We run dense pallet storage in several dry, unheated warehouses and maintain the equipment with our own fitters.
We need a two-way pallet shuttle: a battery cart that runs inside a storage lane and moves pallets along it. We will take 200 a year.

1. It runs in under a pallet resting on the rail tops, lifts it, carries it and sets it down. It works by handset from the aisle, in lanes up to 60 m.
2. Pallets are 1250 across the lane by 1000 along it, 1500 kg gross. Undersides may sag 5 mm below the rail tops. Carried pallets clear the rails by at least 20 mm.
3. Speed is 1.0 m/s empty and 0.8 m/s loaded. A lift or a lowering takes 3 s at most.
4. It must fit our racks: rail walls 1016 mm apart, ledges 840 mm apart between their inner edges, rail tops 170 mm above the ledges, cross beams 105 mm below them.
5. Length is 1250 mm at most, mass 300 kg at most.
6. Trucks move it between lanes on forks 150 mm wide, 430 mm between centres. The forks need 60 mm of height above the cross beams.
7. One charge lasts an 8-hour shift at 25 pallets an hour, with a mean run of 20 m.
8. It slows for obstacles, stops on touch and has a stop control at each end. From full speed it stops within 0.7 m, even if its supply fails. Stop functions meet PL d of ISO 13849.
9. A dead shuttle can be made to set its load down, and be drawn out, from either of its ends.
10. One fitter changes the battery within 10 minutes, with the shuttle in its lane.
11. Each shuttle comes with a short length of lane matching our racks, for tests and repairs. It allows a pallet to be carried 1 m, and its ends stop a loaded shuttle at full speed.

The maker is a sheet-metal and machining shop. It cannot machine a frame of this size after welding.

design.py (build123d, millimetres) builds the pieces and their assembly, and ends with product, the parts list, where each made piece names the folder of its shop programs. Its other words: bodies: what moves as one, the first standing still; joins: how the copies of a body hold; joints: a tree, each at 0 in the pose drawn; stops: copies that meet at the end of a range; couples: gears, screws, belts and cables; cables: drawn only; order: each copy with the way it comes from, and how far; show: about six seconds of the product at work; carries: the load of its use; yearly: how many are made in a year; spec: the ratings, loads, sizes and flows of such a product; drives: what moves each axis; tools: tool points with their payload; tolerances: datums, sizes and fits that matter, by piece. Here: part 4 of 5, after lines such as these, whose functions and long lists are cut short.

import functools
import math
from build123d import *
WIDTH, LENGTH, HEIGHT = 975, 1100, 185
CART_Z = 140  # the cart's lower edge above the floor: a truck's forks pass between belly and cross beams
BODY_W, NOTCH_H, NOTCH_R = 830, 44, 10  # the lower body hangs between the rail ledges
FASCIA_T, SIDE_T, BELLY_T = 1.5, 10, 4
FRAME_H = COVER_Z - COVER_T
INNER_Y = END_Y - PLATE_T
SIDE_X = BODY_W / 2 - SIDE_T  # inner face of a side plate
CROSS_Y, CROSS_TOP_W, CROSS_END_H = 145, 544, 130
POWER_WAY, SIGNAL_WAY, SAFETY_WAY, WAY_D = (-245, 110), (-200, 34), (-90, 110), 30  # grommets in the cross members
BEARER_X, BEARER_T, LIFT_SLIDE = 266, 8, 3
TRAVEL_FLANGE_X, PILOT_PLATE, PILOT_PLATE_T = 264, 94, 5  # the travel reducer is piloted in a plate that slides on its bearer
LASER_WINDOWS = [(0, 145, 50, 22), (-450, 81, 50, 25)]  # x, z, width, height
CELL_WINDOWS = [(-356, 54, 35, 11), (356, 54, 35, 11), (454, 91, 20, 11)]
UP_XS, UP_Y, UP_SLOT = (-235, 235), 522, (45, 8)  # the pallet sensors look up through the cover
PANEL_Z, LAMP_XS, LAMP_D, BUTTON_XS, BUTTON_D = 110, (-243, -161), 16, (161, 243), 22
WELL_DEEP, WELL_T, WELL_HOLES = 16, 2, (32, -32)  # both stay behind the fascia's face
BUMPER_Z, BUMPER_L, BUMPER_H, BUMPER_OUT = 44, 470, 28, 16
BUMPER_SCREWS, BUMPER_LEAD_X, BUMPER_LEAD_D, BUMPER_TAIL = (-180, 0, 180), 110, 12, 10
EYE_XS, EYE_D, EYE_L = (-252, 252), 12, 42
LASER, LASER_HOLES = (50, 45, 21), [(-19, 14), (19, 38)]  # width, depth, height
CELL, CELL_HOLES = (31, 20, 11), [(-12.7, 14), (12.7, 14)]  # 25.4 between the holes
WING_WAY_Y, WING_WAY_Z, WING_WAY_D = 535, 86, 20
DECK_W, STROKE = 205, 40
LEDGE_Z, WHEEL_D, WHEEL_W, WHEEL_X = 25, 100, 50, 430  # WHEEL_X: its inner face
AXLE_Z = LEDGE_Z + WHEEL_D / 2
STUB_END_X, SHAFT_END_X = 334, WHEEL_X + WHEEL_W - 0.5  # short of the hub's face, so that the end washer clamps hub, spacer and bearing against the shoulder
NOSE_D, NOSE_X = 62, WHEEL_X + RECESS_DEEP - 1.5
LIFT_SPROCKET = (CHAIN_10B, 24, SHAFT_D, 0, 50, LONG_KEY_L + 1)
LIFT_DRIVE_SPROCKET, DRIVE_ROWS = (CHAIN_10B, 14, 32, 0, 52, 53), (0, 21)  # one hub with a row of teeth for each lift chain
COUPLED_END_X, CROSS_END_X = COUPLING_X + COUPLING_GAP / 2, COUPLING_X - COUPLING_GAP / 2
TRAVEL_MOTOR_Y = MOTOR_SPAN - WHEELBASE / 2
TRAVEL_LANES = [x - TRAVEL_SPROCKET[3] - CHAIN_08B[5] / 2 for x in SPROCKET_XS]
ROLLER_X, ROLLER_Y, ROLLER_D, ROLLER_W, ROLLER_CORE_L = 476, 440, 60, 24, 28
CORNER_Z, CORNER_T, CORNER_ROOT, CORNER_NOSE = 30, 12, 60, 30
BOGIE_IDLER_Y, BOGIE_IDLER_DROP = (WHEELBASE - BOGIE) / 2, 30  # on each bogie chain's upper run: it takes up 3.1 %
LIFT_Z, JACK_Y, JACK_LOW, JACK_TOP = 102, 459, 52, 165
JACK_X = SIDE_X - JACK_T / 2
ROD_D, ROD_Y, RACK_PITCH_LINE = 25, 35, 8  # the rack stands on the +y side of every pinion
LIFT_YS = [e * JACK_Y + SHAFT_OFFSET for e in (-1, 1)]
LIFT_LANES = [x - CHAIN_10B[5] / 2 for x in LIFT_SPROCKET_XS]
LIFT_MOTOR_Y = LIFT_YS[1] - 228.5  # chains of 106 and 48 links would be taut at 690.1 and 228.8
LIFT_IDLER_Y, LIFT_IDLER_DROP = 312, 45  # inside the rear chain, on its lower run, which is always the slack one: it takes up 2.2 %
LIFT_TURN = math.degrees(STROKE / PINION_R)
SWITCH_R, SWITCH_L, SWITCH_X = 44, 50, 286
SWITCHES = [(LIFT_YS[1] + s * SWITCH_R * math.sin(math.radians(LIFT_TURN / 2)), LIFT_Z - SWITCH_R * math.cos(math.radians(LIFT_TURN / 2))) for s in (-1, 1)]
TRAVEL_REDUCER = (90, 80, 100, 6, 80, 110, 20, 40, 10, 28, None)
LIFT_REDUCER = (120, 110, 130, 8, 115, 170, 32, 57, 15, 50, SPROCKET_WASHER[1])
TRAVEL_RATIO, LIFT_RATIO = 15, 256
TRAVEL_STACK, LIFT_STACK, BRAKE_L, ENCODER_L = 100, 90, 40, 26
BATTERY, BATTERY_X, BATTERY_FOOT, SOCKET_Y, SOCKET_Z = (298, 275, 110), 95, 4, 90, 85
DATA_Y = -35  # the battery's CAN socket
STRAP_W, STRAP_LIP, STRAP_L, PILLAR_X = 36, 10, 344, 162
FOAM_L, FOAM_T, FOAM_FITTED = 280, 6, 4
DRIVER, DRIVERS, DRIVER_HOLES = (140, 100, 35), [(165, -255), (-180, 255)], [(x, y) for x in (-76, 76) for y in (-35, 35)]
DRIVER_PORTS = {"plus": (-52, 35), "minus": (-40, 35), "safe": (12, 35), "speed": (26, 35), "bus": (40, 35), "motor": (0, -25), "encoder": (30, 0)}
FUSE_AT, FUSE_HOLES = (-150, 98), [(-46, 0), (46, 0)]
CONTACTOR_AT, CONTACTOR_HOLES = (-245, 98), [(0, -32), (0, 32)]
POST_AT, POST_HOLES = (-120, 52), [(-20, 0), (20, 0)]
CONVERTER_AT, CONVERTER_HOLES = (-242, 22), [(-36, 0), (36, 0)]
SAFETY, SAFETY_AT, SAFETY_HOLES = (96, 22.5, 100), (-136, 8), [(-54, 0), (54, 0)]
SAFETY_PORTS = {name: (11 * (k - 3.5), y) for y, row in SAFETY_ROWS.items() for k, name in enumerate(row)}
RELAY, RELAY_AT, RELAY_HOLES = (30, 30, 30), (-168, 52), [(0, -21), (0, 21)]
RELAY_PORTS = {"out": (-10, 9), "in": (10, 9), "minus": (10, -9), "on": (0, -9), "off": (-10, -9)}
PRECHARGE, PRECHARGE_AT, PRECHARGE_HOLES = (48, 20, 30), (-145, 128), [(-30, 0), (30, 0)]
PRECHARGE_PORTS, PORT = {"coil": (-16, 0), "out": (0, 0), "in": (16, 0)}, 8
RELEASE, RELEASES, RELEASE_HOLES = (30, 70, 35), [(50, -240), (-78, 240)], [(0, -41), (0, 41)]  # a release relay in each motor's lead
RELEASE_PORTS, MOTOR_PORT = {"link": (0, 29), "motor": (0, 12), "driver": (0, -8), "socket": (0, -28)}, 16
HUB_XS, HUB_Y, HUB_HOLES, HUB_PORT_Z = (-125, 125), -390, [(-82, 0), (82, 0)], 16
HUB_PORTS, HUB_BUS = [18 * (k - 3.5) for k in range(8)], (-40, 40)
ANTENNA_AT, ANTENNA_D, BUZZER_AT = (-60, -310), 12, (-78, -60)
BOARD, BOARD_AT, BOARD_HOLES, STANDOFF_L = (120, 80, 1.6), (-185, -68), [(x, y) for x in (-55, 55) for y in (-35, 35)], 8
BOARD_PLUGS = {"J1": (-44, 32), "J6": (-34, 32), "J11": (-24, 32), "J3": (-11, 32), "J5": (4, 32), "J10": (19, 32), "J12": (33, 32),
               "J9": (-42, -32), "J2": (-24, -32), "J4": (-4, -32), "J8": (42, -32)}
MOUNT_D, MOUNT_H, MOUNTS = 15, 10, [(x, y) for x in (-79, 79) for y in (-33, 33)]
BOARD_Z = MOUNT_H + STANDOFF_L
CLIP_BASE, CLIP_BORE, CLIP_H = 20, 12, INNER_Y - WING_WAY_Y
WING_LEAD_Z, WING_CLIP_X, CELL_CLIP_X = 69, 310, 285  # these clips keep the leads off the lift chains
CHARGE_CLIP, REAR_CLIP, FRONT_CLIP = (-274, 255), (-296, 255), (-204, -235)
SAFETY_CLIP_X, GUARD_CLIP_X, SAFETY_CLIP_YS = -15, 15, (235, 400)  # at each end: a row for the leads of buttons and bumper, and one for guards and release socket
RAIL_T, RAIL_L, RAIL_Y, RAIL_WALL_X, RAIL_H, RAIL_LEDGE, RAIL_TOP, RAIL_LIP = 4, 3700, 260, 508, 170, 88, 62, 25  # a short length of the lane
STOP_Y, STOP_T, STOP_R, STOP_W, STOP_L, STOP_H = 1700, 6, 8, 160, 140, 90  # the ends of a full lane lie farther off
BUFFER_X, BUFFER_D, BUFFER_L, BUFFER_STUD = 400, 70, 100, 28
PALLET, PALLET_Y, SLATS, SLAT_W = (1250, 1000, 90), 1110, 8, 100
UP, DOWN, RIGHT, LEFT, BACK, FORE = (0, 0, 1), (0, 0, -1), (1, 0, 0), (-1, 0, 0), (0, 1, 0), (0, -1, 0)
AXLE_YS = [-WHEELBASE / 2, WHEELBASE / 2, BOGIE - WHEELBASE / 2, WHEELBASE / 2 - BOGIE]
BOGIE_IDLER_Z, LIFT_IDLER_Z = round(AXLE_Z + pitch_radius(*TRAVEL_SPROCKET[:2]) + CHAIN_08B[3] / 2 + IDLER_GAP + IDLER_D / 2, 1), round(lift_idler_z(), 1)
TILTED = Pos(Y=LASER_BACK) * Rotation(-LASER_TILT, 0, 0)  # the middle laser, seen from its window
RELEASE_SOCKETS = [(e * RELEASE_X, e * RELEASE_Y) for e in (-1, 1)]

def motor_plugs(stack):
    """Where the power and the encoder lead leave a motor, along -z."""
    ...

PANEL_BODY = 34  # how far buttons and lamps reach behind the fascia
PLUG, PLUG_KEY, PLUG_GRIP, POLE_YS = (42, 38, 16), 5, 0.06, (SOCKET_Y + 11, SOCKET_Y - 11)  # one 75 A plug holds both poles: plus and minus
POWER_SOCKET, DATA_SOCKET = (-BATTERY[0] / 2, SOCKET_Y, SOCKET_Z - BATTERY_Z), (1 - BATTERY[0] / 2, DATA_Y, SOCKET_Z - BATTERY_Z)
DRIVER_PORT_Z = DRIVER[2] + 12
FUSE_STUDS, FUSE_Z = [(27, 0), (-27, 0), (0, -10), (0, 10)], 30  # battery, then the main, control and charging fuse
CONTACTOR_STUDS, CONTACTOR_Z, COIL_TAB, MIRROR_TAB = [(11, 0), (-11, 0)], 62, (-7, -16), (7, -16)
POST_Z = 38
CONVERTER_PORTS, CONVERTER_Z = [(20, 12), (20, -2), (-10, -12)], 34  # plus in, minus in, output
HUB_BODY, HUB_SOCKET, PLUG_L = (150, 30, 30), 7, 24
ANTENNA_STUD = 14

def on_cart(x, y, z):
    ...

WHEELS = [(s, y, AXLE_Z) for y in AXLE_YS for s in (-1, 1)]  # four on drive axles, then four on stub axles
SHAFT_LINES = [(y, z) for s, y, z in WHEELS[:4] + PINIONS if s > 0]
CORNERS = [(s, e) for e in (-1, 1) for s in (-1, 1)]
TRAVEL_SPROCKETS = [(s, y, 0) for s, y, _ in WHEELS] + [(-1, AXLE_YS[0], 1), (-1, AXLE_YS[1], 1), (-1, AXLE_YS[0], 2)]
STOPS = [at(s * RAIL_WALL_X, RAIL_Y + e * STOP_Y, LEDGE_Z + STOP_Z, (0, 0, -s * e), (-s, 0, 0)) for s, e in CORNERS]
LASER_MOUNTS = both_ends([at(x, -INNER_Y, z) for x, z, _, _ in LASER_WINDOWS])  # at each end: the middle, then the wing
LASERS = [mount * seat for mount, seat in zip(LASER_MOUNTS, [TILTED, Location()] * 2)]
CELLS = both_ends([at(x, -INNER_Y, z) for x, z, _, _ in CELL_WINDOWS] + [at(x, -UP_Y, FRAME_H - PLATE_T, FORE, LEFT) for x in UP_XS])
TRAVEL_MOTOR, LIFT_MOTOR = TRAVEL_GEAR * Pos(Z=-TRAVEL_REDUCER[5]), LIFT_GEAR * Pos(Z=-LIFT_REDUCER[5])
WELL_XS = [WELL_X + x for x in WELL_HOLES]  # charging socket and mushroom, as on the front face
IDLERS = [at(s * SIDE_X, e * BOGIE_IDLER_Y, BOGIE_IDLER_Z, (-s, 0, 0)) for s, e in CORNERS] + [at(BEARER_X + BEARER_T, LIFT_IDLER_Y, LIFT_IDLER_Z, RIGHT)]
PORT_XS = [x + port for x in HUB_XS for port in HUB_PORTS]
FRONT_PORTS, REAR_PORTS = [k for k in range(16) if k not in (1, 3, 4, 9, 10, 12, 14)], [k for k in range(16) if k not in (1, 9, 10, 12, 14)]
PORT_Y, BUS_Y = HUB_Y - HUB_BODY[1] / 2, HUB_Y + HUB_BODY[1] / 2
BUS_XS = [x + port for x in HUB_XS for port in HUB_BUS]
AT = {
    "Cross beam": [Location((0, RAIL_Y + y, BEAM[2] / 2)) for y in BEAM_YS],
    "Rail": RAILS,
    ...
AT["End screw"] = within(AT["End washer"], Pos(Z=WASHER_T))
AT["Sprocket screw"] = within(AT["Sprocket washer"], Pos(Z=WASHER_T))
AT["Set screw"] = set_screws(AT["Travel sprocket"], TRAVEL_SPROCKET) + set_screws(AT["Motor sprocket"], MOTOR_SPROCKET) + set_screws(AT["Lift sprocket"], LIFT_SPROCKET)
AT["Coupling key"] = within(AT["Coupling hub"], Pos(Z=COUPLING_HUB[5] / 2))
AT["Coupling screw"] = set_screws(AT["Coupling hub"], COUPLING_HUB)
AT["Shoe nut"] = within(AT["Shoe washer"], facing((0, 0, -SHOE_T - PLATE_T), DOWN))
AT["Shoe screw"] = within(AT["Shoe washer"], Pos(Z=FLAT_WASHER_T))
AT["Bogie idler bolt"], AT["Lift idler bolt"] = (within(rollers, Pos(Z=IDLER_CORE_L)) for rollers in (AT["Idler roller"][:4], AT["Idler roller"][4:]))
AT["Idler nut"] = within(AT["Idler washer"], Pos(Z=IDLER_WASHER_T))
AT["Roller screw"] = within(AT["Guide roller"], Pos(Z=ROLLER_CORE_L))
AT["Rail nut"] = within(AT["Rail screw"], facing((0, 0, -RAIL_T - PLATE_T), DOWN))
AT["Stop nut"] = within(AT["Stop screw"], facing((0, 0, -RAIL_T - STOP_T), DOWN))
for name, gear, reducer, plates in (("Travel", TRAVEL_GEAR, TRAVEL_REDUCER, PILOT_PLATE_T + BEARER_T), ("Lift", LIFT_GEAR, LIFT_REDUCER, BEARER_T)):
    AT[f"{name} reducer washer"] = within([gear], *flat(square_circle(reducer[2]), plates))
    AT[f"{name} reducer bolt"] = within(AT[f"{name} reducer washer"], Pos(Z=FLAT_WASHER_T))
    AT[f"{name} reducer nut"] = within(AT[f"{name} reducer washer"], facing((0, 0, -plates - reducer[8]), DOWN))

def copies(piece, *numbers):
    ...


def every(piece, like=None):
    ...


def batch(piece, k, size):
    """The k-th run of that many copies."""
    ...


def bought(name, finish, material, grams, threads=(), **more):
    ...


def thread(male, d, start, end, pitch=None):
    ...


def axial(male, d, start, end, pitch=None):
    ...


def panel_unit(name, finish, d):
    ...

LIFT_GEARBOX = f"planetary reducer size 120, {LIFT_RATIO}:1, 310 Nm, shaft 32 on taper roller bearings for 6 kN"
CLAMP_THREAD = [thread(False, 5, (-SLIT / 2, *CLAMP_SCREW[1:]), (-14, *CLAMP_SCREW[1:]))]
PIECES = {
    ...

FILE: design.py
    "Lift reducer input": bought(LIFT_GEARBOX, "steel", "steel", 250, CLAMP_THREAD),
    "Lift switch": bought("inductive proximity switch M12x1, 4 mm range, 24 V", "nickel", "brass", 30, axial(True, EYE_D, 0, 4 - SWITCH_L, 1)),
    "Round sensor": bought("photoelectric sensor M12x1, 24 V", "black plastic", "PBT-GF30", 20, axial(True, EYE_D, 0, 4 - EYE_L, 1)),
    "Laser sensor": bought("laser distance sensor 24 V 2 W", "#3a0b0b plastic", "ABS", 70),
    "Photocell": bought("photoelectric sensor 24 V, time of flight, range set up to 1500", "black plastic", "PBT-GF30", 20),
    "Thin nut": bought("sensor lock nut M12x1", "nickel", "brass", 4, axial(False, EYE_D, 0, 4, 1)),
    "Lamp nut": bought("panel nut M16x1", "nickel", "brass", 3, axial(False, LAMP_D, 0, 4, 1)),
    "Button nut": bought("panel nut M22x1", "nickel", "brass", 4, axial(False, BUTTON_D, 0, 4, 1)),
    "Power lamp": panel_unit("LED indicator lamp 16 mm, 24 V, amber", "#ffc46b plastic", LAMP_D),
    "Status lamp": panel_unit("LED indicator lamp 16 mm, 24 V, red and green", "#77706e plastic", LAMP_D),
    "On button": panel_unit("push button 22 mm, lit green, two closing contacts 60 V 1 A", "#7fd0a8 plastic", BUTTON_D),
    "Off button": panel_unit("stop button 22 mm, flat, latching, two opening contacts 24 V 3 A", "stainless steel", BUTTON_D),
    "Emergency stop": panel_unit("emergency stop button 22 mm, latching, two opening contacts 24 V 3 A", "red plastic", BUTTON_D),
    "Buzzer": panel_unit("panel buzzer 22 mm, 24 V 0.5 W", "black plastic", BUTTON_D),
    "Charge socket": panel_unit("charging socket 22 mm, 60 V 20 A", "black plastic", BUTTON_D),
    "Release socket": panel_unit("keyed three-pole socket 16 mm, 24 V 3 A", "black plastic", LAMP_D),
    "Bumper": bought(f"safety edge {BUMPER_L} x {BUMPER_H} with two opening contacts, 24 V", "black rubber", "rubber EPDM", 260,
                     [thread(False, 5, (x, 0, 0), (x, 0, 9)) for x in BUMPER_SCREWS]),
    "Battery": bought("lithium battery pack 48 V 30 Ah with 60 A protection board, thermistor, CAN charge gauge and two-pole 75 A socket", "#22488c paint", "steel", 14000,
                      [thread(False, 8, (DATA_SOCKET[0] - HUB_SOCKET, *DATA_SOCKET[1:]), DATA_SOCKET, 1)]),
    "Battery plug": bought("polarised two-pole battery plug 75 A", "red plastic", "PC", 60),
    "Servo driver": bought("servo driver 48 V, 20 A, 60 A peak, CANopen, with braking resistor, brake and encoder outputs, creep, quick-stop and limit inputs, "
                           "and two-channel safe torque off", "#2a2d31 paint", "aluminium", 650),
    "Release relay": bought("brake release relay, coil 24 V 2 W, with changeover contacts for a motor (60 A) and its brake", "#8a8d90 plastic", "PBT-GF30", 130),
    "Fuse block": bought("fuse block 80 V with a 60 A, a 20 A and a 5 A fuse", "black plastic", "PA6-GF30", 110),
    "Contactor": bought("contactor 48 V 100 A with mirror contact, coil 24 V 5 W", "#e4e0d6 plastic", "PBT-GF30", 200),
    "Safety controller": bought("safety controller 24 V 3 W, PL e, two-channel inputs, speed monitor, delayed outputs, monitored reset", "#e2c21c plastic", "PC-ABS V0", 220),
    "Power relay": bought("self-holding relay module 60 V 6 A with start and stop inputs, coil 48 V 0.5 W", "black plastic", "PBT-GF30", 45),
    "Precharge unit": bought("precharge relay with resistor 22 ohm 25 W, 60 V, coil 24 V 1 W", "aluminium", "aluminium", 70),
    "Minus post": bought("insulated terminal post M8, 100 A", "black plastic", "PA6-GF30", 45),
    "Converter": bought("DC converter 48 V to 24 V 3 A", "aluminium", "aluminium", 160),
    "Antenna": bought("puck antenna 433 MHz with M12x1 stud", "black plastic", "ABS", 40, axial(True, ANTENNA_D, 0, ANTENNA_STUD, 1)),
    "IO hub": bought("CANopen input and output hub 24 V, eight M8 sockets", "#e2c21c plastic", "PBT-GF30", 200,
                     [thread(False, 8, (x, s * (HUB_BODY[1] / 2 + HUB_SOCKET), HUB_PORT_Z), (x, s * HUB_BODY[1] / 2, HUB_PORT_Z), 1)
                      for xs, s in ((HUB_PORTS, -1), (HUB_BUS, 1)) for x in xs]),
    **{piece: bought(name, "black plastic", "PA6", 6, axial(True, 8, HUB_SOCKET, 1, 1))
       for piece, name in (("Lead plug", "keyed M8 cable plug"), ("Data plug", "keyed M8 cable plug"), ("Bus terminator", "keyed M8 CAN terminating plug, 120 ohm"))},
    "Rubber mount": bought("rubber mount 15 x 10, M4", "black rubber", "rubber NR", 6, axial(True, 4, 0, -BELLY_T) + axial(False, 4, MOUNT_H, MOUNT_H - 6)),
    "Grommet": bought("open rubber grommet 30 x 24", "black rubber", "rubber NBR", 3),
    "Edge guard": bought("clip-on edge guard for 10 mm plate", "black rubber", "rubber EPDM", 3),
    "Cable clip": bought("self-adhesive cable clip 12", "white plastic", "PA6", 2),
    "Foam pad": bought(f"self-adhesive foam strip {STRAP_W - 6} x {FOAM_T}", "black rubber", "foam", 7),
    "Pallet": bought("steel pallet", "#173a96 paint", "steel", 32000, prop=True),
}


# ---------------------------------------------------------------- bodies and joins
def wheel_parts(n):
    """What turns with wheel n."""
    return ([f"{piece}-{n}" for piece in ("Wheel hub", "Tyre", "Wheel key", "End washer", "End screw", "Bearing spacer")] + batch("Wheel bearing inner", n, 2)
            + sprocket_parts(n))


def sprocket_parts(*numbers):
    return [f"{piece}-{n}" for n in numbers for piece in ("Travel sprocket", "Sprocket key", "Set screw")]


def cross_parts(k):
    """Cross shaft k with its two couplings."""
    return [f"Cross shaft-{k}"] + batch("Coupling chain", k, 2) + [c for piece in ("Coupling hub", "Coupling key", "Coupling screw") for c in batch(piece, k, 4)]


def lift_shaft_parts(k):
    return (batch("Pinion", k, 2) + batch("Jack bearing inner", k, 4) + [f"Set screw-{12 + k}"] + cross_parts(2 + k)
            + [f"{piece}-{k}" for piece in ("Lift sprocket", "Lift key", "Jack spacer", "Sprocket spacer", "Lift circlip")])


LANE = [c for piece in ("Cross beam", "Rail support", "Rail", "Rail screw", "Rail nut", "End stop", "Stop gusset", "Stop screw", "Stop nut", "Buffer", "Buffer nut")
        for c in every(piece)]
BODIES = {
    "front axle": batch("Drive axle", 1, 2) + wheel_parts(1) + wheel_parts(2) + sprocket_parts(9, 11) + cross_parts(1),
    "rear axle": batch("Drive axle", 2, 2) + wheel_parts(3) + wheel_parts(4) + sprocket_parts(10) + cross_parts(2),
    **{f"stub wheel {k}": [f"Stub axle-{k}", f"Axle circlip-{k}"] + wheel_parts(4 + k) for k in range(1, 5)},
    **{f"guide roller {k}": [f"Guide roller-{k}"] for k in range(1, 5)},
    **{f"idler {k}": [copy] for k, copy in enumerate(every("Idler roller"), 1)},
    "travel output": ["Travel reducer output-1", "Motor sprocket-1", "Set screw-12"],
    "travel rotor": ["Travel rotor-1", "Travel reducer input-1", "Clamp screw-1"],
    "decks": [c for piece in ("Deck channel", "Deck end", "Deck screw", "Tread plate", "Tread screw", "Jack plate", "Rack rod", "Guide rod", "Rod screw")
              for c in every(piece)]
    + batch("End washer", 3, 4) + batch("End screw", 3, 4),
    "front lift shaft": lift_shaft_parts(1),
    "rear lift shaft": lift_shaft_parts(2) + ["Target screw-1"],
    "lift output": ["Lift reducer output-1", "Lift drive sprocket-1", "Sprocket washer-1", "Sprocket screw-1"],
    "lift rotor": ["Lift rotor-1", "Lift reducer input-1", "Clamp screw-2"],
    "pallet": ["Pallet-1"],
}
CART = (
    [c for piece in (
        "Side plate", "End plate", "Cross member", "Travel bearer", "Lift bearer", "Corner plate", "Belly plate", "Fork lug", "Fork pad", "Fork strip", "Belly screw",
        "Fascia", "Fascia screw", "Centre cover", "Cover screw", "Bearing housing", "Housing screw", "Housing circlip", "Bogie chain", "Link chain", "Motor chain",
        "Chain shoe", "Shoe washer", "Shoe screw", "Shoe nut", "Roller screw", "Travel reducer washer", "Travel reducer bolt", "Travel reducer nut",
        "Lift reducer washer", "Lift reducer bolt", "Lift reducer nut", "Motor screw", "Jack housing", "Jack screw", "Jack dowel", "Rod sleeve", "Rod wiper",
        "Jack circlip", "Grease nipple", "Grease plug", "Slant bracket", "Laser bracket", "Data plug", "Pillar", "Bus terminator",
        "Front lift chain", "Rear lift chain", "Lift switch", "Laser sensor", "Laser screw", "Photocell", "Photocell screw", "Bracket screw", "Round sensor",
        "Thin nut", "Power lamp", "Status lamp", "Lamp nut", "Button nut", "Bumper", "Bumper screw", "Battery tray", "Battery", "Battery plug", "Thumb screw",
        "Rear plate", "Rear fascia", "Button well", "Pilot plate", "Release socket", "Release relay",
        "Bogie idler spacer", "Lift idler spacer", "Bogie idler bolt", "Lift idler bolt", "Idler washer", "Idler nut",
        "Servo driver", "IO hub", "Lead plug", "Floor screw", "Rubber mount", "Standoff", "Board screw", "Hood screw", "Grommet", "Edge guard", "Cable clip")
     for c in every(piece)]
    + every("Wheel bearing outer", "Wheel bearing") + every("Jack bearing outer", "Jack bearing") + every("Roller core", "Guide roller")
    + every("Photocell bracket", "Photocell") + every("Idler core", "Idler roller")
    + [f"{piece}-1" for piece in ("Travel reducer", "Travel motor", "Lift reducer", "Lift motor", "On button", "Off button", "Charge socket", "Emergency stop",
                                  "Battery strap", "Foam pad", "Fuse block", "Contactor", "Minus post", "Converter", "Antenna", "Buzzer", "Control base",
                                  "Control board", "Control hood", "Safety controller", "Power relay", "Precharge unit")])


def joined(how, others, *hosts):
    """Shares the copies out evenly among their hosts."""
    return [[copy, hosts[k * len(hosts) // len(others)], how] for k, copy in enumerate(others)]


END_PLATES = ["End plate-1", "Rear plate-1"]
JOINS = (
    # MAG fillet welds
    [[side, other, "weld"] for side in every("Side plate") for other in every("Cross member") + END_PLATES] + joined("weld", ["Button well-1"], "Rear plate-1")
    + joined("weld", ["Cross member-1", "End plate-1"], "Travel bearer-1") + joined("weld", ["Cross member-2", "Rear plate-1"], "Lift bearer-1")
    + joined("weld", every("Corner plate"), *copies("Side plate", 1, 2, 1, 2)) + joined("weld", every("Fork lug") + every("Fork pad"), "Belly plate-1")
    + joined("weld", every("Deck end"), *every("Deck channel")) + joined("weld", every("Rail support"), *every("Cross beam")[::-1], *every("Cross beam"))
    + joined("weld", every("Stop gusset"), *every("End stop"))
    + joined("glue", every("Fork strip"), "Belly plate-1") + joined("glue", ["Foam pad-1"], "Battery strap-1")
    + joined("glue", every("Cable clip")[:8], *END_PLATES) + joined("glue", every("Cable clip")[8:], "Belly plate-1")
    + joined("overmould", every("Tyre", "Wheel hub"), *every("Wheel hub"))
    # The housings are bored to J7, a push fit on the outer rings, and drawn size on size
    + joined("press", every("Wheel bearing outer", "Wheel bearing"), *every("Bearing housing"))
    + joined("press", every("Jack bearing outer", "Jack bearing"), *every("Jack housing"))
    + joined("press", every("Wheel bearing inner", "Wheel bearing"), *every("Drive axle"), *every("Stub axle"))
    + joined("press", every("Jack bearing inner", "Jack bearing"), *every("Pinion"))
    + joined("press", every("Jack dowel"), *every("Side plate"))
    + joined("press", every("Rod sleeve"), *every("Jack housing")) + joined("press", every("Rod wiper"), *every("Jack housing"))
    # The standoffs are self-clinching; the plug holds by its sprung contacts, and pulls out by hand
    + joined("press", every("Standoff"), "Control base-1") + joined("press", every("Battery plug"), "Battery-1")
    + joined("snap", every("Housing circlip"), *every("Bearing housing")) + joined("snap", every("Axle circlip"), *every("Stub axle"))
    + joined("snap", every("Jack circlip"), *every("Jack housing")) + joined("snap", every("Lift circlip"), *copies("Pinion", 2, 4))
    + joined("snap", every("Grommet"), *every("Cross member")) + joined("clamp", every("Edge guard"), *copies("Side plate", 1, 2, 1, 2))
    + [["Travel reducer input-1", "Travel rotor-1", "clamp"], ["Lift reducer input-1", "Lift rotor-1", "clamp"]])


# ---------------------------------------------------------------- axes
def hinge(body, x, y, z, axis=RIGHT):
    return {"name": body, "type": "hinge", "on": "cart", "moves": body, "at": on_cart(x, y, z), "axis": list(axis)}


def chain_couple(follows, drive, driven_wheel, driving_wheel, chain, ratio=1):
    return {"follows": follows, "drive": drive, "between": [driven_wheel, driving_wheel], "belt": chain, "ratio": ratio}


TRAVEL_RANGE = [RAIL_Y + e * (STOP_Y - BUFFER_L - LENGTH / 2) for e in (-1, 1)]
PALLET_GAP = LEDGE_Z + RAIL_H - HEIGHT
PALLET_WAY = math.hypot(PALLET_Y, PALLET_GAP)
JOINTS = [
    {"name": "travel", "type": "slide", "on": "lane", "moves": "cart", "at": on_cart(0, 0, LEDGE_Z), "axis": list(BACK), "range": TRAVEL_RANGE, "lifts_off": True},
    {"name": "lift", "type": "slide", "on": "cart", "moves": "decks", "at": on_cart(JACK_X, ROD_Y - JACK_Y, LIFT_Z), "axis": list(UP), "range": [0, STROKE]},
    hinge("front axle", 0, AXLE_YS[0], AXLE_Z), hinge("rear axle", 0, AXLE_YS[1], AXLE_Z),
    *[hinge(f"stub wheel {k}", s * SIDE_X, y, z) for k, (s, y, z) in enumerate(WHEELS[4:], 1)],
    *[hinge(f"guide roller {k}", s * ROLLER_X, e * ROLLER_Y, CORNER_Z + CORNER_T + ROLLER_W / 2, UP) for k, (s, e) in enumerate(CORNERS, 1)],
    *[hinge(f"idler {k}", s * TRAVEL_LANES[0], e * BOGIE_IDLER_Y, BOGIE_IDLER_Z) for k, (s, e) in enumerate(CORNERS, 1)],
    hinge("idler 5", LIFT_LANES[1], LIFT_IDLER_Y, LIFT_IDLER_Z),
    hinge("travel output", -TRAVEL_FLANGE_X, TRAVEL_MOTOR_Y, AXLE_Z), hinge("travel rotor", TRAVEL_REDUCER[5] - TRAVEL_FLANGE_X, TRAVEL_MOTOR_Y, AXLE_Z),
    hinge("front lift shaft", 0, LIFT_YS[0], LIFT_Z), hinge("rear lift shaft", 0, LIFT_YS[1], LIFT_Z),
    hinge("lift output", BEARER_X, LIFT_MOTOR_Y, LIFT_Z), hinge("lift rotor", BEARER_X - LIFT_REDUCER[5], LIFT_MOTOR_Y, LIFT_Z),
    {"name": "pallet", "type": "slide", "on": "decks", "moves": "pallet", "at": on_cart(0, PALLET_Y, LEDGE_Z + RAIL_H),
     "axis": [0, -PALLET_Y / PALLET_WAY, -PALLET_GAP / PALLET_WAY],
     "range": [-1.1 * PALLET_WAY, PALLET_WAY], "loose": True, "after": {"lift": PALLET_GAP}},
]
COUPLES = [
    {"follows": "front axle", "drive": "travel", "friction": True, "between": ["Tyre-2", "Rail-2"]},
    chain_couple("rear axle", "front axle", "Travel sprocket-10", "Travel sprocket-9", "Link chain-1"),
    *[chain_couple(f"stub wheel {k}", "front axle" if k < 3 else "rear axle", f"Travel sprocket-{4 + k}", f"Travel sprocket-{k}", f"Bogie chain-{k}")
      for k in range(1, 5)],
    chain_couple("travel output", "front axle", "Motor sprocket-1", "Travel sprocket-11", "Motor chain-1"),
    {"follows": "travel rotor", "drive": "travel output", "ratio": TRAVEL_RATIO, "between": ["Travel reducer input-1", "Travel reducer output-1"], "unit": True},
    {"follows": "front lift shaft", "drive": "lift", "ratio": LIFT_TURN / STROKE, "between": ["Pinion-2", "Rack rod-2"]},
    chain_couple("lift output", "front lift shaft", "Lift drive sprocket-1", "Lift sprocket-1", "Front lift chain-1", LIFT_SPROCKET[1] / LIFT_DRIVE_SPROCKET[1]),
    chain_couple("rear lift shaft", "lift output", "Lift sprocket-2", "Lift drive sprocket-1", "Rear lift chain-1", LIFT_DRIVE_SPROCKET[1] / LIFT_SPROCKET[1]),
    {"follows": "lift rotor", "drive": "lift output", "ratio": LIFT_RATIO, "between": ["Lift reducer input-1", "Lift reducer output-1"], "unit": True},
]
# Travel: 1.9 Nm x 15 x 0.87 on wheels of 50 radius, three times that at peak; 200 rpm at the wheels. It runs 1 m/s empty, 0.8 loaded, and creeps at 0.1.
# The motor makes every stop, at 3 m/s2 or with its peak force, which gives the loaded cart 1 m/s2. With 20 ms of delay that takes 190 empty, 340 loaded,
# and 7 from creep, when the loaded cart has 9 J. The brake falls at rest; only if the supply fails does it stop the cart itself, and then takes 400 J.
# Lift: the reducer's 310 Nm (480 at peak) x 24/14 x 0.8 for chains, racks and sleeves, on pinions of 23 radius; 6.8 rpm at the pinions.
# The rated load presses the drive sprocket's key with 130 MPa, and its two chains weigh on the reducer's shaft like 3.1 kN at its middle.
# It asks 0.8 Nm of the lift's brake. The drivers limit the current to these peaks, and the lift switches stop the decks short of their stops.
DRIVES = [
    {"joint": "travel", "by": ["Travel motor-1", "Travel rotor-1"], "rated": 495, "peak": 1480, "speed": 1000, "brake": True},
    {"joint": "lift", "by": ["Lift motor-1", "Lift rotor-1"], "rated": 18400, "peak": 28000, "speed": 16, "brake": True},
]


# ---------------------------------------------------------------- cables
def lead(d, finish, *corners, radius=None):
    """A cable on the cart through these corners, each rounded to the radius, or else to four diameters."""
    points = [Vector(p) for p in corners]
    ways = [(b - a).normalized() for a, b in zip(points, points[1:])]
    through = [(points[0], ways[0])]
    for before, corner, after, a, b in zip(points, points[1:], points[2:], ways, ways[1:]):
        back = min((radius or 4 * d) * max(math.tan(math.radians(a.get_angle(b)) / 2), 0.3), 0.9 * (corner - through[-1][0]).length, 0.9 * (after - corner).length)
        through += [(corner - a * back, a), (corner + b * back, b)]
    through.append((points[-1], ways[-1]))
    return {"d": d, "finish": finish, "through": [["cart", on_cart(*(round(v, 1) for v in p)), [round(v, 3) for v in way]] for p, way in through]}


def terminal(centre, offset, z, turn=1):
    return centre[0] + turn * offset[0], centre[1] + turn * offset[1], z


def above(point, z):
    return point[0], point[1], z


def from_panel(x, depth=0):
    """Out of a lamp or button that lies this deep in the front face, and down in front of the lift's shaft."""
    y = depth + PANEL_BODY - LENGTH / 2
    return [(x, y, PANEL_Z), (x, y + PANEL_BEND, PANEL_Z), (x, y + PANEL_BEND / 2, 62)]


def end_leads(rear):
    """From the sensors and lamps of one end, but for its two guards, to their sockets on the hubs, from the left."""
    turn, wing = -1 if rear else 1, -WING_WAY_Y
    corner = lambda x, z, s, w: [(x - s * w / 2, wing, z), (s * 385, wing, z), (s * 350, wing, WING_LEAD_Z), (s * 205, wing, WING_LEAD_Z)]
    eye = lambda x: [(x, FASCIA_T + 1 + EYE_L - LENGTH / 2, BUMPER_Z), (x, -488, BUMPER_Z)]
    up = lambda x, s: [(x - s * CELL[0] / 2, -UP_Y, FRAME_H - 14), (s * 200, -UP_Y, FRAME_H - 14), (s * 200, -UP_Y, 90)]
    switch = lambda y, z: [(SWITCH_L - SWITCH_X, -y, z), (-190, -y, z), (-150, -y - 12, z - 12)]
    laser = [tuple((Pos(0, -INNER_Y, LASER_WINDOWS[0][1]) * TILTED * Pos(Y=LASER[1] + y)).position) for y in (0, 14)]
    routes = [eye(EYE_XS[0]), corner(*LASER_WINDOWS[1][:2], -1, LASER[0]), *([switch(*place) for place in SWITCHES[::-1]] if rear else []),
              from_panel(LAMP_XS[0]), up(UP_XS[0], -1), from_panel(LAMP_XS[1]), laser + [above(laser[1], 72)],
              up(UP_XS[1], 1), corner(*CELL_WINDOWS[2][:2], 1, CELL[0]), eye(EYE_XS[1])]
    plugs = [[(PORT_XS[k], -470, HUB_PORT_Z), (PORT_XS[k], PORT_Y - PLUG_L, HUB_PORT_Z)] for k in (REAR_PORTS if rear else FRONT_PORTS)]
    link = [(x, BUS_Y + PLUG_L + y, z) for x, y, z in ((BUS_XS[1], 0, HUB_PORT_Z), (BUS_XS[1], 30, 20), (BUS_XS[2], 30, 20), (BUS_XS[2], 0, HUB_PORT_Z))]
    turned = lambda points: [(turn * x, turn * y, z) for x, y, z in points]
    return [lead(4, "black rubber", *turned(route + plug)) for route, plug in zip(routes, plugs)] + [lead(5, "#5b2d83 plastic", *turned(link))]


def through_safety_way(start, e, u, v):
    """From a terminal in the middle bay through the grommet of end e; u and v are the lead's place in the bundle."""
    x, z = SAFETY_WAY[0] + u, SAFETY_WAY[1] + v
    if start[2] > SAFETY[2]:
        rise = [above(start, 130 + v), (x, e * 95, 130 + v)]
    else:  # from the power relay, round the safety controller
        rise = [above(start, 72 + v), (-80, 34, 72 + v), (-80, -70, 72 + v)]
    return [start, *rise, (x, e * 125, z), (x, e * (CROSS_Y + 20 + v), z)]


def hard_wired(start, e, u, v, device):
    """On along the belly, between the hubs and up to a button or bumper; device is the way out of it, as on the front face."""
    x, z = SAFETY_CLIP_X + u, CLIP_H + v
    last = [(-e * x, -e * y, z) for x, y, z in device]
    return lead(4, YELLOW, *through_safety_way(start, e, u, v), (x, e * (CROSS_Y + 20 + v), z), (x, e * 440, z), (u - 20 * e, e * 462, 40 + v),
                (u - 55 * e, e * min(abs(last[-1][1]), 506), last[-1][2] + v), *last[::-1])


def guard_lead(name, e, s):
    """The same way from the safety controller to the guard behind the slot on side s of end e, clear of the towing hook."""
    (slot_x, height), wing = CELL_WINDOWS[1][:2], e * WING_WAY_Y
    x, z, duct = GUARD_CLIP_X + s * BUNDLE, CLIP_H + BUNDLE, e * (CROSS_Y + 20 + 3 * BUNDLE)
    return lead(4, YELLOW, *through_safety_way(SAFE[name], e, s * BUNDLE, 3 * BUNDLE), (x, duct, z), (x, e * 470, z), (s * 50, e * 515, 40), (s * 70, wing, height + 7),
                (s * 245, wing, height + 7), (s * 270, wing, height), (s * (slot_x - CELL[0] / 2), wing, height))


def release_leads():
    """From the socket under each end to the nearer release relay, and the link between the two relays."""
    (x, z), low, leads, halves = SAFETY_WAY, CLIP_H - BUNDLE, [], []
    for e, socket, port in zip((-1, 1), RELEASE_SOCKETS, RELEASE_TERMINALS):
        leads.append(lead(4, GREY, above(socket, PANEL_BODY - BELLY_T), above(socket, 50), (GUARD_CLIP_X, e * 440, 50), (GUARD_CLIP_X, e * 432, low),
                          (GUARD_CLIP_X, e * 300, low), (port["socket"][0], e * 300, 30), (port["socket"][0], e * 296, 62), above(port["socket"], 62), port["socket"]))
        halves.append([port["link"], above(port["link"], 64), (port["link"][0], e * 183, 64), (x, e * (CROSS_Y + 15), z - 3 * BUNDLE), (x, e * 125, z - 3 * BUNDLE),
                       (-80, e * 60, z - 3 * BUNDLE)])
    return leads + [lead(4, GREY, *halves[0], *halves[1][::-1])]


def drive_leads(k):
    """Supply, bus, safety, motor and encoder leads of the travel (0) or the lift drive (1); the motor's passes its release relay."""
    e, motor, stack = (-1, TRAVEL_MOTOR, TRAVEL_STACK) if k == 0 else (1, LIFT_MOTOR, LIFT_STACK)
    port = {name: terminal(DRIVERS[k], place, DRIVER_PORT_Z, -e) for name, place in DRIVER_PORTS.items()}
    x, z = POWER_WAY
    duct, leads = e * (CROSS_Y + 34), []
    for name, finish, start, u, high in (("plus", RED, SWITCHED, -4, z + 4), ("minus", BLACK, MINUS, 4, z - 4)):
        turn = [(x + u, duct, high), (port[name][0] - 50, duct, high)] if k == 0 else [(x + u, duct, high)]
        rise = [above(start, high)] + ([(x + u, start[1], high)] if name == "minus" else [])
        leads.append(lead(6, finish, start, *rise, *turn, above(port[name], high), port[name]))
    plug, (sx, sz) = terminal(BOARD_AT, BOARD_PLUGS["J5" if k else "J4"], BOARD_TOP), SIGNAL_WAY
    out = [(sx + 4, e * 135, sz + 4), (sx + 4, duct, sz + 4)] if k else [(sx + 4, -135, sz + 2), (sx + 4, duct, sz + 2), (port["bus"][0], duct, sz + 2)]
    across = [(sx + 4, -8, 48), (sx + 4, 70, 48)] if k else []
    leads.append(lead(5, "#5b2d83 plastic", plug, above(plug, 48), *across, *out, (port["bus"][0], e * 184, 76), above(port["bus"], 76), port["bus"]))
    for start, u, v, end, high in [("lift", -7, 0, "safe", 76)] if k else [("travel", 7, 0, "safe", 76), ("speed", -7, -2 * BUNDLE, "speed", 68)]:
        leads.append(lead(4, YELLOW, *through_safety_way(SAFE[start], e, u, v), (port[end][0], e * (CROSS_Y + 20 + v), high), above(port[end], high), port[end]))
    relay = RELEASE_TERMINALS[k]
    power, encoder = ((motor * Pos(*place)).position - Vector(0, 0, CART_Z) for place in motor_plugs(stack))
    return leads + [lead(MOTOR_LEAD_D, MOTOR_LEAD, power, power - Vector(e * 14, 0, 0), above(relay["motor"], power.Z + MOTOR_LEAD_RISE), relay["motor"], radius=MOTOR_LEAD_R),
                    lead(6, "#2f8f46 plastic", encoder, (port["encoder"][0] + e * 50, encoder.Y, encoder.Z), above(port["encoder"], encoder.Z + 4), port["encoder"]),
                    hop(MOTOR_LEAD_D, MOTOR_LEAD, relay["driver"], port["motor"], 94, radius=MOTOR_LEAD_R)]


RED, BLACK, GREY, YELLOW, MOTOR_LEAD = "red plastic", "black rubber", "#8a8d90 plastic", "#e2c21c plastic", "#e06a10 plastic"
MOTOR_LEAD_D, MOTOR_LEAD_R, MOTOR_LEAD_RISE = 13, 42, 18  # it arches over the encoder's cap
PANEL_BEND = 16  # the room that a lead takes to turn down behind a lamp or button
BOARD_TOP = BOARD_Z + BOARD[2]
FUSE_IN, FUSE_OUT, FUSE_CONTROL, FUSE_CHARGE = (terminal(FUSE_AT, stud, FUSE_Z) for stud in FUSE_STUDS)
UNSWITCHED, SWITCHED = (terminal(CONTACTOR_AT, stud, CONTACTOR_Z) for stud in CONTACTOR_STUDS)
COIL, MIRROR = (terminal(CONTACTOR_AT, tab, CONTACTOR_Z - 6) for tab in (COIL_TAB, MIRROR_TAB))
MINUS = terminal(POST_AT, (0, 0), POST_Z)
SAFE, POWER, PRE = ({name: terminal(centre, place, size[2] + PORT) for name, place in ports.items()}
                    for centre, size, ports in ((SAFETY_AT, SAFETY, SAFETY_PORTS), (RELAY_AT, RELAY, RELAY_PORTS), (PRECHARGE_AT, PRECHARGE, PRECHARGE_PORTS)))
RELEASE_TERMINALS = [{name: terminal(centre, place, RELEASE[2] + PORT, turn) for name, place in RELEASE_PORTS.items()} for centre, turn in zip(RELEASES, (1, -1))]
CONVERTER_PLUS, CONVERTER_MINUS, CONVERTER_OUT = (terminal(CONVERTER_AT, port, CONVERTER_Z) for port in CONVERTER_PORTS)
J1, J2, J3, J6, J8, J9, J10, J11, J12 = (terminal(BOARD_AT, BOARD_PLUGS[f"J{n}"], BOARD_TOP) for n in (1, 2, 3, 6, 8, 9, 10, 11, 12))
DATA_END, BUNDLE = (BATTERY_X + DATA_SOCKET[0] - PLUG_L, DATA_Y, SOCKET_Z), 2.4
FROM_BUMPER = [(BUMPER_LEAD_X, BUMPER_TAIL - LENGTH / 2, BUMPER_Z), (BUMPER_LEAD_X, -516, BUMPER_Z)]
PLUG_X, CHARGE_X, BUS_END = BATTERY_X - BATTERY[0] / 2 - PLUG[0], -WELL_XS[0], BUS_Y + PLUG_L


def hop(d, finish, start, end, z, radius=None):
    """From one upright terminal over to another."""
    return lead(d, finish, start, above(start, z), above(end, z), end, radius=radius)


def charge_lead(u, finish, end):
    """Down from the socket, over a hub and under both shafts, along the belly and up to the grommet."""
    (x, z), low = POWER_WAY, CHARGE_CLIP[0] + u / 2
    return lead(4, finish, (CHARGE_X + u, LENGTH / 2 - WELL_DEEP - PANEL_BODY, PANEL_Z), (CHARGE_X + u, 486, PANEL_Z), (CHARGE_X + u, 486, 36), (CHARGE_X + u, 372, 36),
                (low, 325, CLIP_H), (low, 222, CLIP_H), (x + 1.5 * u, 192, 70), (x + 1.5 * u, 192, z + 1.5 * u), (x + 1.5 * u, 122, z + 1.5 * u), above(end, z), end)

# Rails
#   48 V, 30 A (60 A peak): battery, plug, 60 A fuse, contactor, both servo drivers; back by the minus post. 10 mm2.
#   48 V, 15 A: charging socket, 20 A fuse, battery; back by the minus post. 4 mm2.
#   48 V, 4 A: 5 A fuse, power relay; from there to the converter, and by the precharge unit to the drivers' side of the contactor. 1.5 mm2.
#   24 V, 3 A: converter, control board J1; from there by J2 and J3 to the hubs of each end, J4 and J5 to the drivers, J10 to the safety controller.
#   3.3 V, 0.3 A: step-down converter on the board, for processor, CAN transceiver and radio (antenna on J8).
# On and off
#   ON pulls in the power relay, which holds itself until the safety controller drops it, after OFF's stop. When it is off, nothing draws on the battery.
#   The processor closes the precharge relay (J11) for a second, and then the contactor (J6). Both coils are fed by the safety controller's output (J10).
# Stops
#   OFF at the control end, the mushroom at the far end (both latch) and each bumper have two contacts, and a yellow lead of their own to the safety controller.
#   So have the guards, which are set to 800. None of this passes a hub or the processor.
#   The controller has a yellow lead to each driver (creep, quick stop, limit inputs, and safe torque off on two channels), reads the cart's speed
#   from the travel driver's encoder output, and watches the contactor's mirror contact.
#   Guard: while one sees something ahead, the cart is held to creep, which it reaches within 530 from any speed and load. If it is faster than the ramp allows, it is stopped.
#   Every stop is a quick stop under power; torque goes off and the brakes fall at rest, or at once if the speed doesn't drop.
#   OFF and mushroom: then the contactor opens. It stays so until the button is freed and ON is pressed again, whose second contact and lamp have a lead to the controller.
#   Bumper: on the handset's back-off command (J10) the controller gives torque again for three seconds and holds the limit input of that end,
#   so that the cart can creep away or lower its load, but not go on.
# A dead cart
#   24 V from outside, 1 A, on either release socket: one pole works the lift's release relay and one the travel's, and the third is their minus. Grey leads, 3 x 0.75 mm2.
#   A relay takes its motor off the driver and feeds the brake. The lift's is jumpered to short the windings, so that the load sinks onto the rails in about 40 s.
#   The travel's leaves them open: the cart then rolls with a pull of 130 N, or 350 N if loaded.
# Loads
#   Travel and lift motor, each with its brake: the orange lead from its driver, through its release relay (4 x 4 mm2 + 2 x 0.75). Encoder: the green lead.
#   CAN: one trunk from the front hubs over J2 and J3 to the rear hubs, with a plug of 120 ohm at each end; stubs to the drivers (J4, J5) and the battery's gauge (J12).
#   Buzzer: switched on the board, J9.
#   The other sensors, the lamps and the two lift switches: one plugged lead each to a hub, which reports by CAN.
CABLES = [
    lead(6, RED, (PLUG_X, POLE_YS[0], SOCKET_Z), above(FUSE_IN, SOCKET_Z), FUSE_IN),
    lead(6, BLACK, (PLUG_X, POLE_YS[1], SOCKET_Z), (MINUS[0], POLE_YS[1], SOCKET_Z), above(MINUS, 56), MINUS),
    hop(6, RED, FUSE_OUT, UNSWITCHED, 92), hop(3, RED, FUSE_CONTROL, POWER["in"], 56), hop(3, BLACK, MINUS, POWER["minus"], 52),
    hop(3, RED, POWER["out"], CONVERTER_PLUS, 62), hop(3, RED, POWER["out"], PRE["in"], 72), hop(3, GREY, CONVERTER_OUT, J1, 50),
    lead(3, RED, PRE["out"], above(PRE["out"], 80), (SWITCHED[0], PRE["out"][1], 80), above(SWITCHED, 80), SWITCHED),
    lead(3, BLACK, MINUS, above(MINUS, 58), (-150, 28, 58), above(CONVERTER_MINUS, 58), CONVERTER_MINUS),
    lead(3, GREY, J6, above(J6, 50), (-236, -5, 50), (COIL[0], 55, 74), above(COIL, 74), COIL),
    lead(3, GREY, J11, above(J11, 50), (J11[0] - 3, 75, 50), (-195, PRE["coil"][1], 62), above(PRE["coil"], 62), PRE["coil"]),
    lead(3, GREY, J9, above(J9, 54), (J9[0], -128, 54), (BUZZER_AT[0], -128, 54), above(BUZZER_AT, 54), above(BUZZER_AT, PANEL_BODY - BELLY_T)),
    lead(4, "#5b2d83 plastic", J12, above(J12, 48), (J12[0] + 12, -10, 48), (-104, -10, 60), (-104, DATA_Y, SOCKET_Z), DATA_END),
    lead(3, YELLOW, J10, above(J10, 48), (J10[0], -11, 48), (SAFE["board"][0], -23, 124), above(SAFE["board"], 124), SAFE["board"]),
    lead(3, YELLOW, MIRROR, above(MIRROR, 80), (-198, SAFE["mirror"][1], 80), (-198, SAFE["mirror"][1], 124), above(SAFE["mirror"], 124), SAFE["mirror"]),
    hop(3, YELLOW, SAFE["power"], POWER["off"], 122),
    hard_wired(SAFE["front edge"], -1, -BUNDLE, BUNDLE, FROM_BUMPER), hard_wired(SAFE["reset"], -1, BUNDLE, BUNDLE, from_panel(BUTTON_XS[0] - 3)),
    hard_wired(POWER["on"], -1, -BUNDLE, -BUNDLE, from_panel(BUTTON_XS[0] + 3)), hard_wired(SAFE["off"], -1, BUNDLE, -BUNDLE, from_panel(BUTTON_XS[1])),
    hard_wired(SAFE["rear edge"], 1, BUNDLE, 0, FROM_BUMPER), hard_wired(SAFE["stop"], 1, -BUNDLE, 0, from_panel(WELL_XS[1], WELL_DEEP)),
    *[guard_lead(f"{end} {side} guard", e, s) for end, e in (("front", -1), ("rear", 1)) for side, s in (("left", -1), ("right", 1))], *release_leads(),
    charge_lead(4, RED, FUSE_CHARGE), charge_lead(-4, BLACK, MINUS),
    *drive_leads(0), *drive_leads(1),
    lead(5, "#5b2d83 plastic", J2, above(J2, 48), (FRONT_CLIP[0], -175, 26), (FRONT_CLIP[0], -210, CLIP_H), (FRONT_CLIP[0], -290, CLIP_H),
         (BUS_XS[0], -322, HUB_PORT_Z), (BUS_XS[0], BUS_END, HUB_PORT_Z)),
    lead(5, "#5b2d83 plastic", J3, above(J3, 48), (SIGNAL_WAY[0] - 4, -8, 48), (SIGNAL_WAY[0] - 4, 70, 48), (SIGNAL_WAY[0] - 4, 135, 31), (SIGNAL_WAY[0] - 4, 180, 31),
         (REAR_CLIP[0], 186, CLIP_H), (REAR_CLIP[0], 322, CLIP_H), (BUS_XS[0], 322, HUB_PORT_Z), (BUS_XS[0], -BUS_END, HUB_PORT_Z)),
    lead(3, BLACK, J8, above(J8, 46), (J8[0], -124, 42), (SIGNAL_WAY[0] + 4, -130, 29), (SIGNAL_WAY[0] + 4, -185, 27), terminal(ANTENNA_AT, (0, 0), 27),
         terminal(ANTENNA_AT, (0, 0), ANTENNA_STUD - BELLY_T)),
    *end_leads(False), *end_leads(True),
]


# ---------------------------------------------------------------- order of assembly
def put(names, way=None, travel=None, **more):
    return {"put": [names] if isinstance(names, str) else names, **({"from": list(way), "travel": travel} if way else {}), **more}


def group(name, *steps):
    return {"group": name, "steps": list(steps)}


def turned(way, sign):
    return [sign * v for v in way]


def bearing(kind, n):
    return [f"{kind} bearing outer-{n}", f"{kind} bearing inner-{n}"]


def axle_steps(n):
    """Both bearings are pressed against the axle's shoulder, and the housing is pushed over them. The unit enters from outside, and each sprocket is held in its way."""
    out, stub = turned(RIGHT, WHEELS[n - 1][0]), n > 4
    axle, reach = (f"Stub axle-{n - 4}", NOSE_X - STUB_END_X + 10) if stub else (f"Drive axle-{n}", NOSE_X - COUPLED_END_X + 10)
    sprockets = [k for k, (s, y, _) in enumerate(TRAVEL_SPROCKETS, 1) if (s, y) == WHEELS[n - 1][:2]]
    keys, inner, outer = copies("Sprocket key", *sprockets), bearing("Wheel", 2 * n - 1), bearing("Wheel", 2 * n)
    drawn_back = {copy: turned(out, reach - 85) for copy in [axle, f"Bearing housing-{n}", f"Housing circlip-{n}", *inner, *outer, *keys]}
    return [group(f"axle unit {n}", put(axle), put(inner, turned(out, -1), reach), put(outer, out, 55), put(f"Bearing housing-{n}", turned(out, -1), reach),
                  put(f"Housing circlip-{n}", out, 40), put(keys, UP, 15)),
            put(f"@axle unit {n}", out, reach), *[put(f"Travel sprocket-{k}", UP, 160, aside=drawn_back) for k in sprockets],
            *([put(f"Axle circlip-{n - 4}", path=[turned(out, -5), turned(DOWN, 100)])] if stub else [])]


def wheel_steps(s):
    numbers, out = [n for n, wheel in enumerate(WHEELS, 1) if wheel[0] == s], turned(RIGHT, s)
    return [put([c for n in numbers for c in batch("Housing screw", n, 4)], out, 30), put(copies("Bearing spacer", *numbers), out, 40), put(copies("Wheel key", *numbers), UP, 15),
            *[step for n in numbers for step in (group(f"wheel {n}", put(f"Wheel hub-{n}"), put(f"Tyre-{n}", out, 60)), put(f"@wheel {n}", out, 60))],
            put(copies("End washer", *numbers), out, 25), put(copies("End screw", *numbers), out, 40)]


def jack_steps(n):
    """The pinion slides into the lowered rack with its key seats up, which times all four. Each bearing is pressed by its inner ring, against a shoulder."""
    out, inward, k = turned(RIGHT, CORNERS[n - 1][0]), turned(LEFT, CORNERS[n - 1][0]), n // 2
    keyed, spaced = [put(f"Lift key-{k}", UP, 15), put(f"Lift sprocket-{k}", inward, 120)], [put(f"Sprocket spacer-{k}", inward, 120)]
    sprocket = [put(f"Jack spacer-{k}", inward, 130), *(keyed + spaced if k == 1 else spaced + keyed), put(f"Lift circlip-{k}", inward, 50),
                put(f"Set screw-{12 + k}", UP, 20)] + [put("Target screw-1", inward, 20)] * (k - 1)
    return [group(f"jack {n}", put(f"Jack housing-{n}"), put(batch("Rod sleeve", 2 * n - 1, 2), DOWN, 35), put(batch("Rod sleeve", 2 * n, 2), UP, 35),
                  put(batch("Rod wiper", n, 2), UP, 15), put(f"Grease plug-{n}", inward, 15),
                  put([f"Rack rod-{n}", f"Guide rod-{n}"], UP, 165), put(f"End washer-{8 + n}", DOWN, 15), put(f"End screw-{8 + n}", DOWN, 35),
                  put(f"Jack plate-{n}", UP, 15), put(batch("Rod screw", n, 2), UP, 35),
                  group(f"pinion {n}", put(f"Pinion-{n}"), put(bearing("Jack", 2 * n - 1), inward, 150)), put(f"@pinion {n}", inward, 80),
                  put(f"Jack circlip-{2 * n - 1}", inward, 130), put(bearing("Jack", 2 * n), out, 30), put(f"Jack circlip-{2 * n}", out, 15),
                  *(sprocket if out[0] > 0 else [])),
            put(f"@jack {n}", UP, 200)]


def cross_steps(k):
    """With all keys up, the cross shaft is laid between its two short shafts, and the couplings' chains are closed."""
    left, right, cross_left, cross_right = batch("Coupling hub", k, 4)
    keys, inward = batch("Coupling key", k, 4), -math.copysign(10, SHAFT_LINES[k - 1][0])
    return [put(keys[:2], UP, 15), put(left, RIGHT, 45), put(right, LEFT, 45),
            group(f"cross shaft {k}", put(f"Cross shaft-{k}"), put(keys[2:], UP, 15), put(cross_left, LEFT, 45), put(cross_right, RIGHT, 45)),
            put(f"@cross shaft {k}", path=[turned(BACK, inward), turned(UP, 150)]), put(batch("Coupling screw", k, 4), UP, 20),
            *[put(copy, in_place="wound") for copy in batch("Coupling chain", k, 2)]]


def idler_steps(k, kind, n):
    """Roller and spacer are slipped onto their bolt, which goes through the slot from the chain's side."""
    inward = [round(v) for v in IDLERS[k - 1].z_axis.direction]
    out = turned(inward, -1)
    return [group(f"idler {k}", put(f"{kind} idler bolt-{n}"), put([f"Idler core-{k}", f"Idler roller-{k}"], out, 95), put(f"{kind} idler spacer-{n}", out, 70)),
            put(f"@idler {k}", path=[turned(inward, 28), turned(UP, 120)]), put(f"Idler washer-{k}", out, 20), put(f"Idler nut-{k}", out, 20)]


def geared_motor_steps(name, k, out, on_shaft):
    return [group(f"{name} gear", put([f"{name} reducer-1", f"{name} reducer output-1", f"{name} reducer input-1"]),
                  put([f"{name} motor-1", f"{name} rotor-1"], turned(out, -1), 40), put(batch("Motor screw", k, 4), turned(out, -1), 25),
                  put(f"Clamp screw-{k}", UP, 70), *[put(copy, out, 60) for copy in on_shaft]),
            put(f"@{name} gear", path=[turned(out, -72), [0, 10 * out[0], 0], [0, 0, 170]]), put(every(f"{name} reducer washer"), out, 10),
            put(every(f"{name} reducer bolt"), out, 40),
            *[put(batch(f"{name} reducer nut", n, 2), path=[turned(out, -11), [0, 4 * out[0], z]]) for n, z in ((1, -80), (2, 80))]]


def sensor_steps(wings):
    """Each sensor of the wings, or of the body, is screwed to its bracket, and the bracket to the end plate."""
    steps = []
    lasers = [f"{kind} bracket-{k}" for k in (1, 2) for kind in ("Slant", "Laser")]
    for piece, kind, mounts, brackets, before in (("Laser sensor", "Laser", LASER_MOUNTS, lasers, 0),
                                                  ("Photocell", "Photocell", CELLS, every("Photocell bracket", "Photocell"), len(LASERS))):
        for n, (mount, bracket, place) in enumerate(zip(mounts, brackets, AT[piece]), 1):
            behind, top, inward = list(mount.y_axis.direction), list(place.z_axis.direction), [0, -math.copysign(1, mount.position.Y), 0]
            if (abs(mount.position.X) > BODY_W / 2) == wings:
                way = [turned(behind, 25)] + ([turned(inward, 50), turned(UP, 100)] if mount.position.Z > CART_Z + PANEL_Z else [])
                steps += [group(f"{kind} {n}", put(bracket), put(f"{piece}-{n}", top, 15), put(batch(f"{kind} screw", n, 2), top, 30)),
                          put(f"@{kind} {n}", path=way), put(batch("Bracket screw", before + n, 2), turned(behind, -1), 15)]
    return steps


def face_steps(k):
    out, inward = turned(FORE, 3 - 2 * k), turned(BACK, 3 - 2 * k)
    sheet, *buttons = ["Fascia-1", "On button-1", "Off button-1"] if k == 1 else ["Rear fascia-1", "Charge socket-1", "Emergency stop-1"]
    return [put(sheet, out, 20), put(batch("Fascia screw", k, 4), out, 15), put([f"Power lamp-{k}", f"Status lamp-{k}", *buttons, f"Bumper-{k}"], out, 55),
            put(batch("Round sensor", k, 2), inward, 15), put(batch("Thin nut", k, 2) + batch("Bumper screw", k, 3), inward, 45),
            put(batch("Lamp nut", k, 2) + batch("Button nut", k, 2), path=[turned(inward, 64), turned(UP, 80)])]


def plug_steps():
    ways = {copy: round(p.z_axis.direction.Y) for piece in ("Lead plug", "Bus terminator") for copy, p in zip(every(piece), AT[piece])}
    return [put([copy for copy, way in ways.items() if way == e], turned(BACK, e), 12) for e in (-1, 1)]


def side_steps(s):
    k, out = (s + 3) // 2, turned(RIGHT, s)
    return [put(batch("Jack dowel", k, 4), out, 30), put(batch("Jack screw", k, 8), out, 35), put(batch("Grease nipple", k, 2), out, 25)]


def stop_steps(k):
    place, behind = STOPS[k - 1], turned(BACK, CORNERS[k - 1][1])
    return [group(f"stop {k}", put(f"End stop-{k}"), *[put(copy, turned(place.z_axis.direction, s), 20) for copy, s in zip(batch("Stop gusset", k, 2), (-1, 1))],
                  put(f"Buffer-{k}", turned(behind, -1), 40), put(f"Buffer nut-{k}", behind, 30)),
            put(f"@stop {k}", UP, 200)]


# Screws without a lock nut are set with medium threadlocker. The reducers' bolts are class 10.9, on faces left bare of paint.
ORDER = [
    *[step for k in (1, 2, 3, 4) for step in (group(f"beam {k}", put(f"Cross beam-{k}"), put(f"Rail support-{5 - k}", BACK, 60), put(f"Rail support-{4 + k}", FORE, 60)),
                                              put(f"@beam {k}", UP, 100))],
    *[step for k, s in ((1, -1), (2, 1)) for step in (put(f"Rail-{k}", UP, 250), put(batch("Rail screw", k, 8), turned(RIGHT, -s), 25),
                                                      put(batch("Rail nut", k, 8), turned(RIGHT, s), 15))],
    *[step for k in range(1, 5) for step in stop_steps(k)], put(every("Stop screw")[8:], UP, 30), put(every("Stop nut")[8:], DOWN, 20),
    *[step for k, s in ((1, -1), (2, 1)) for step in (put(batch("Stop screw", k, 4), turned(RIGHT, -s), 30), put(batch("Stop nut", k, 4), turned(RIGHT, s), 20))],
    group(
        "shuttle",
        put("Side plate-1"), put(every("Cross member"), RIGHT, 50), put("Side plate-2", RIGHT, 50), put("Travel bearer-1", FORE, 60), put("Lift bearer-1", BACK, 60),
        put("End plate-1", FORE, 70), group("rear plate", put("Rear plate-1"), put("Button well-1", FORE, 60)), put("@rear plate", BACK, 70),
        put(copies("Corner plate", 1, 3), LEFT, 90), put(copies("Corner plate", 2, 4), RIGHT, 90),
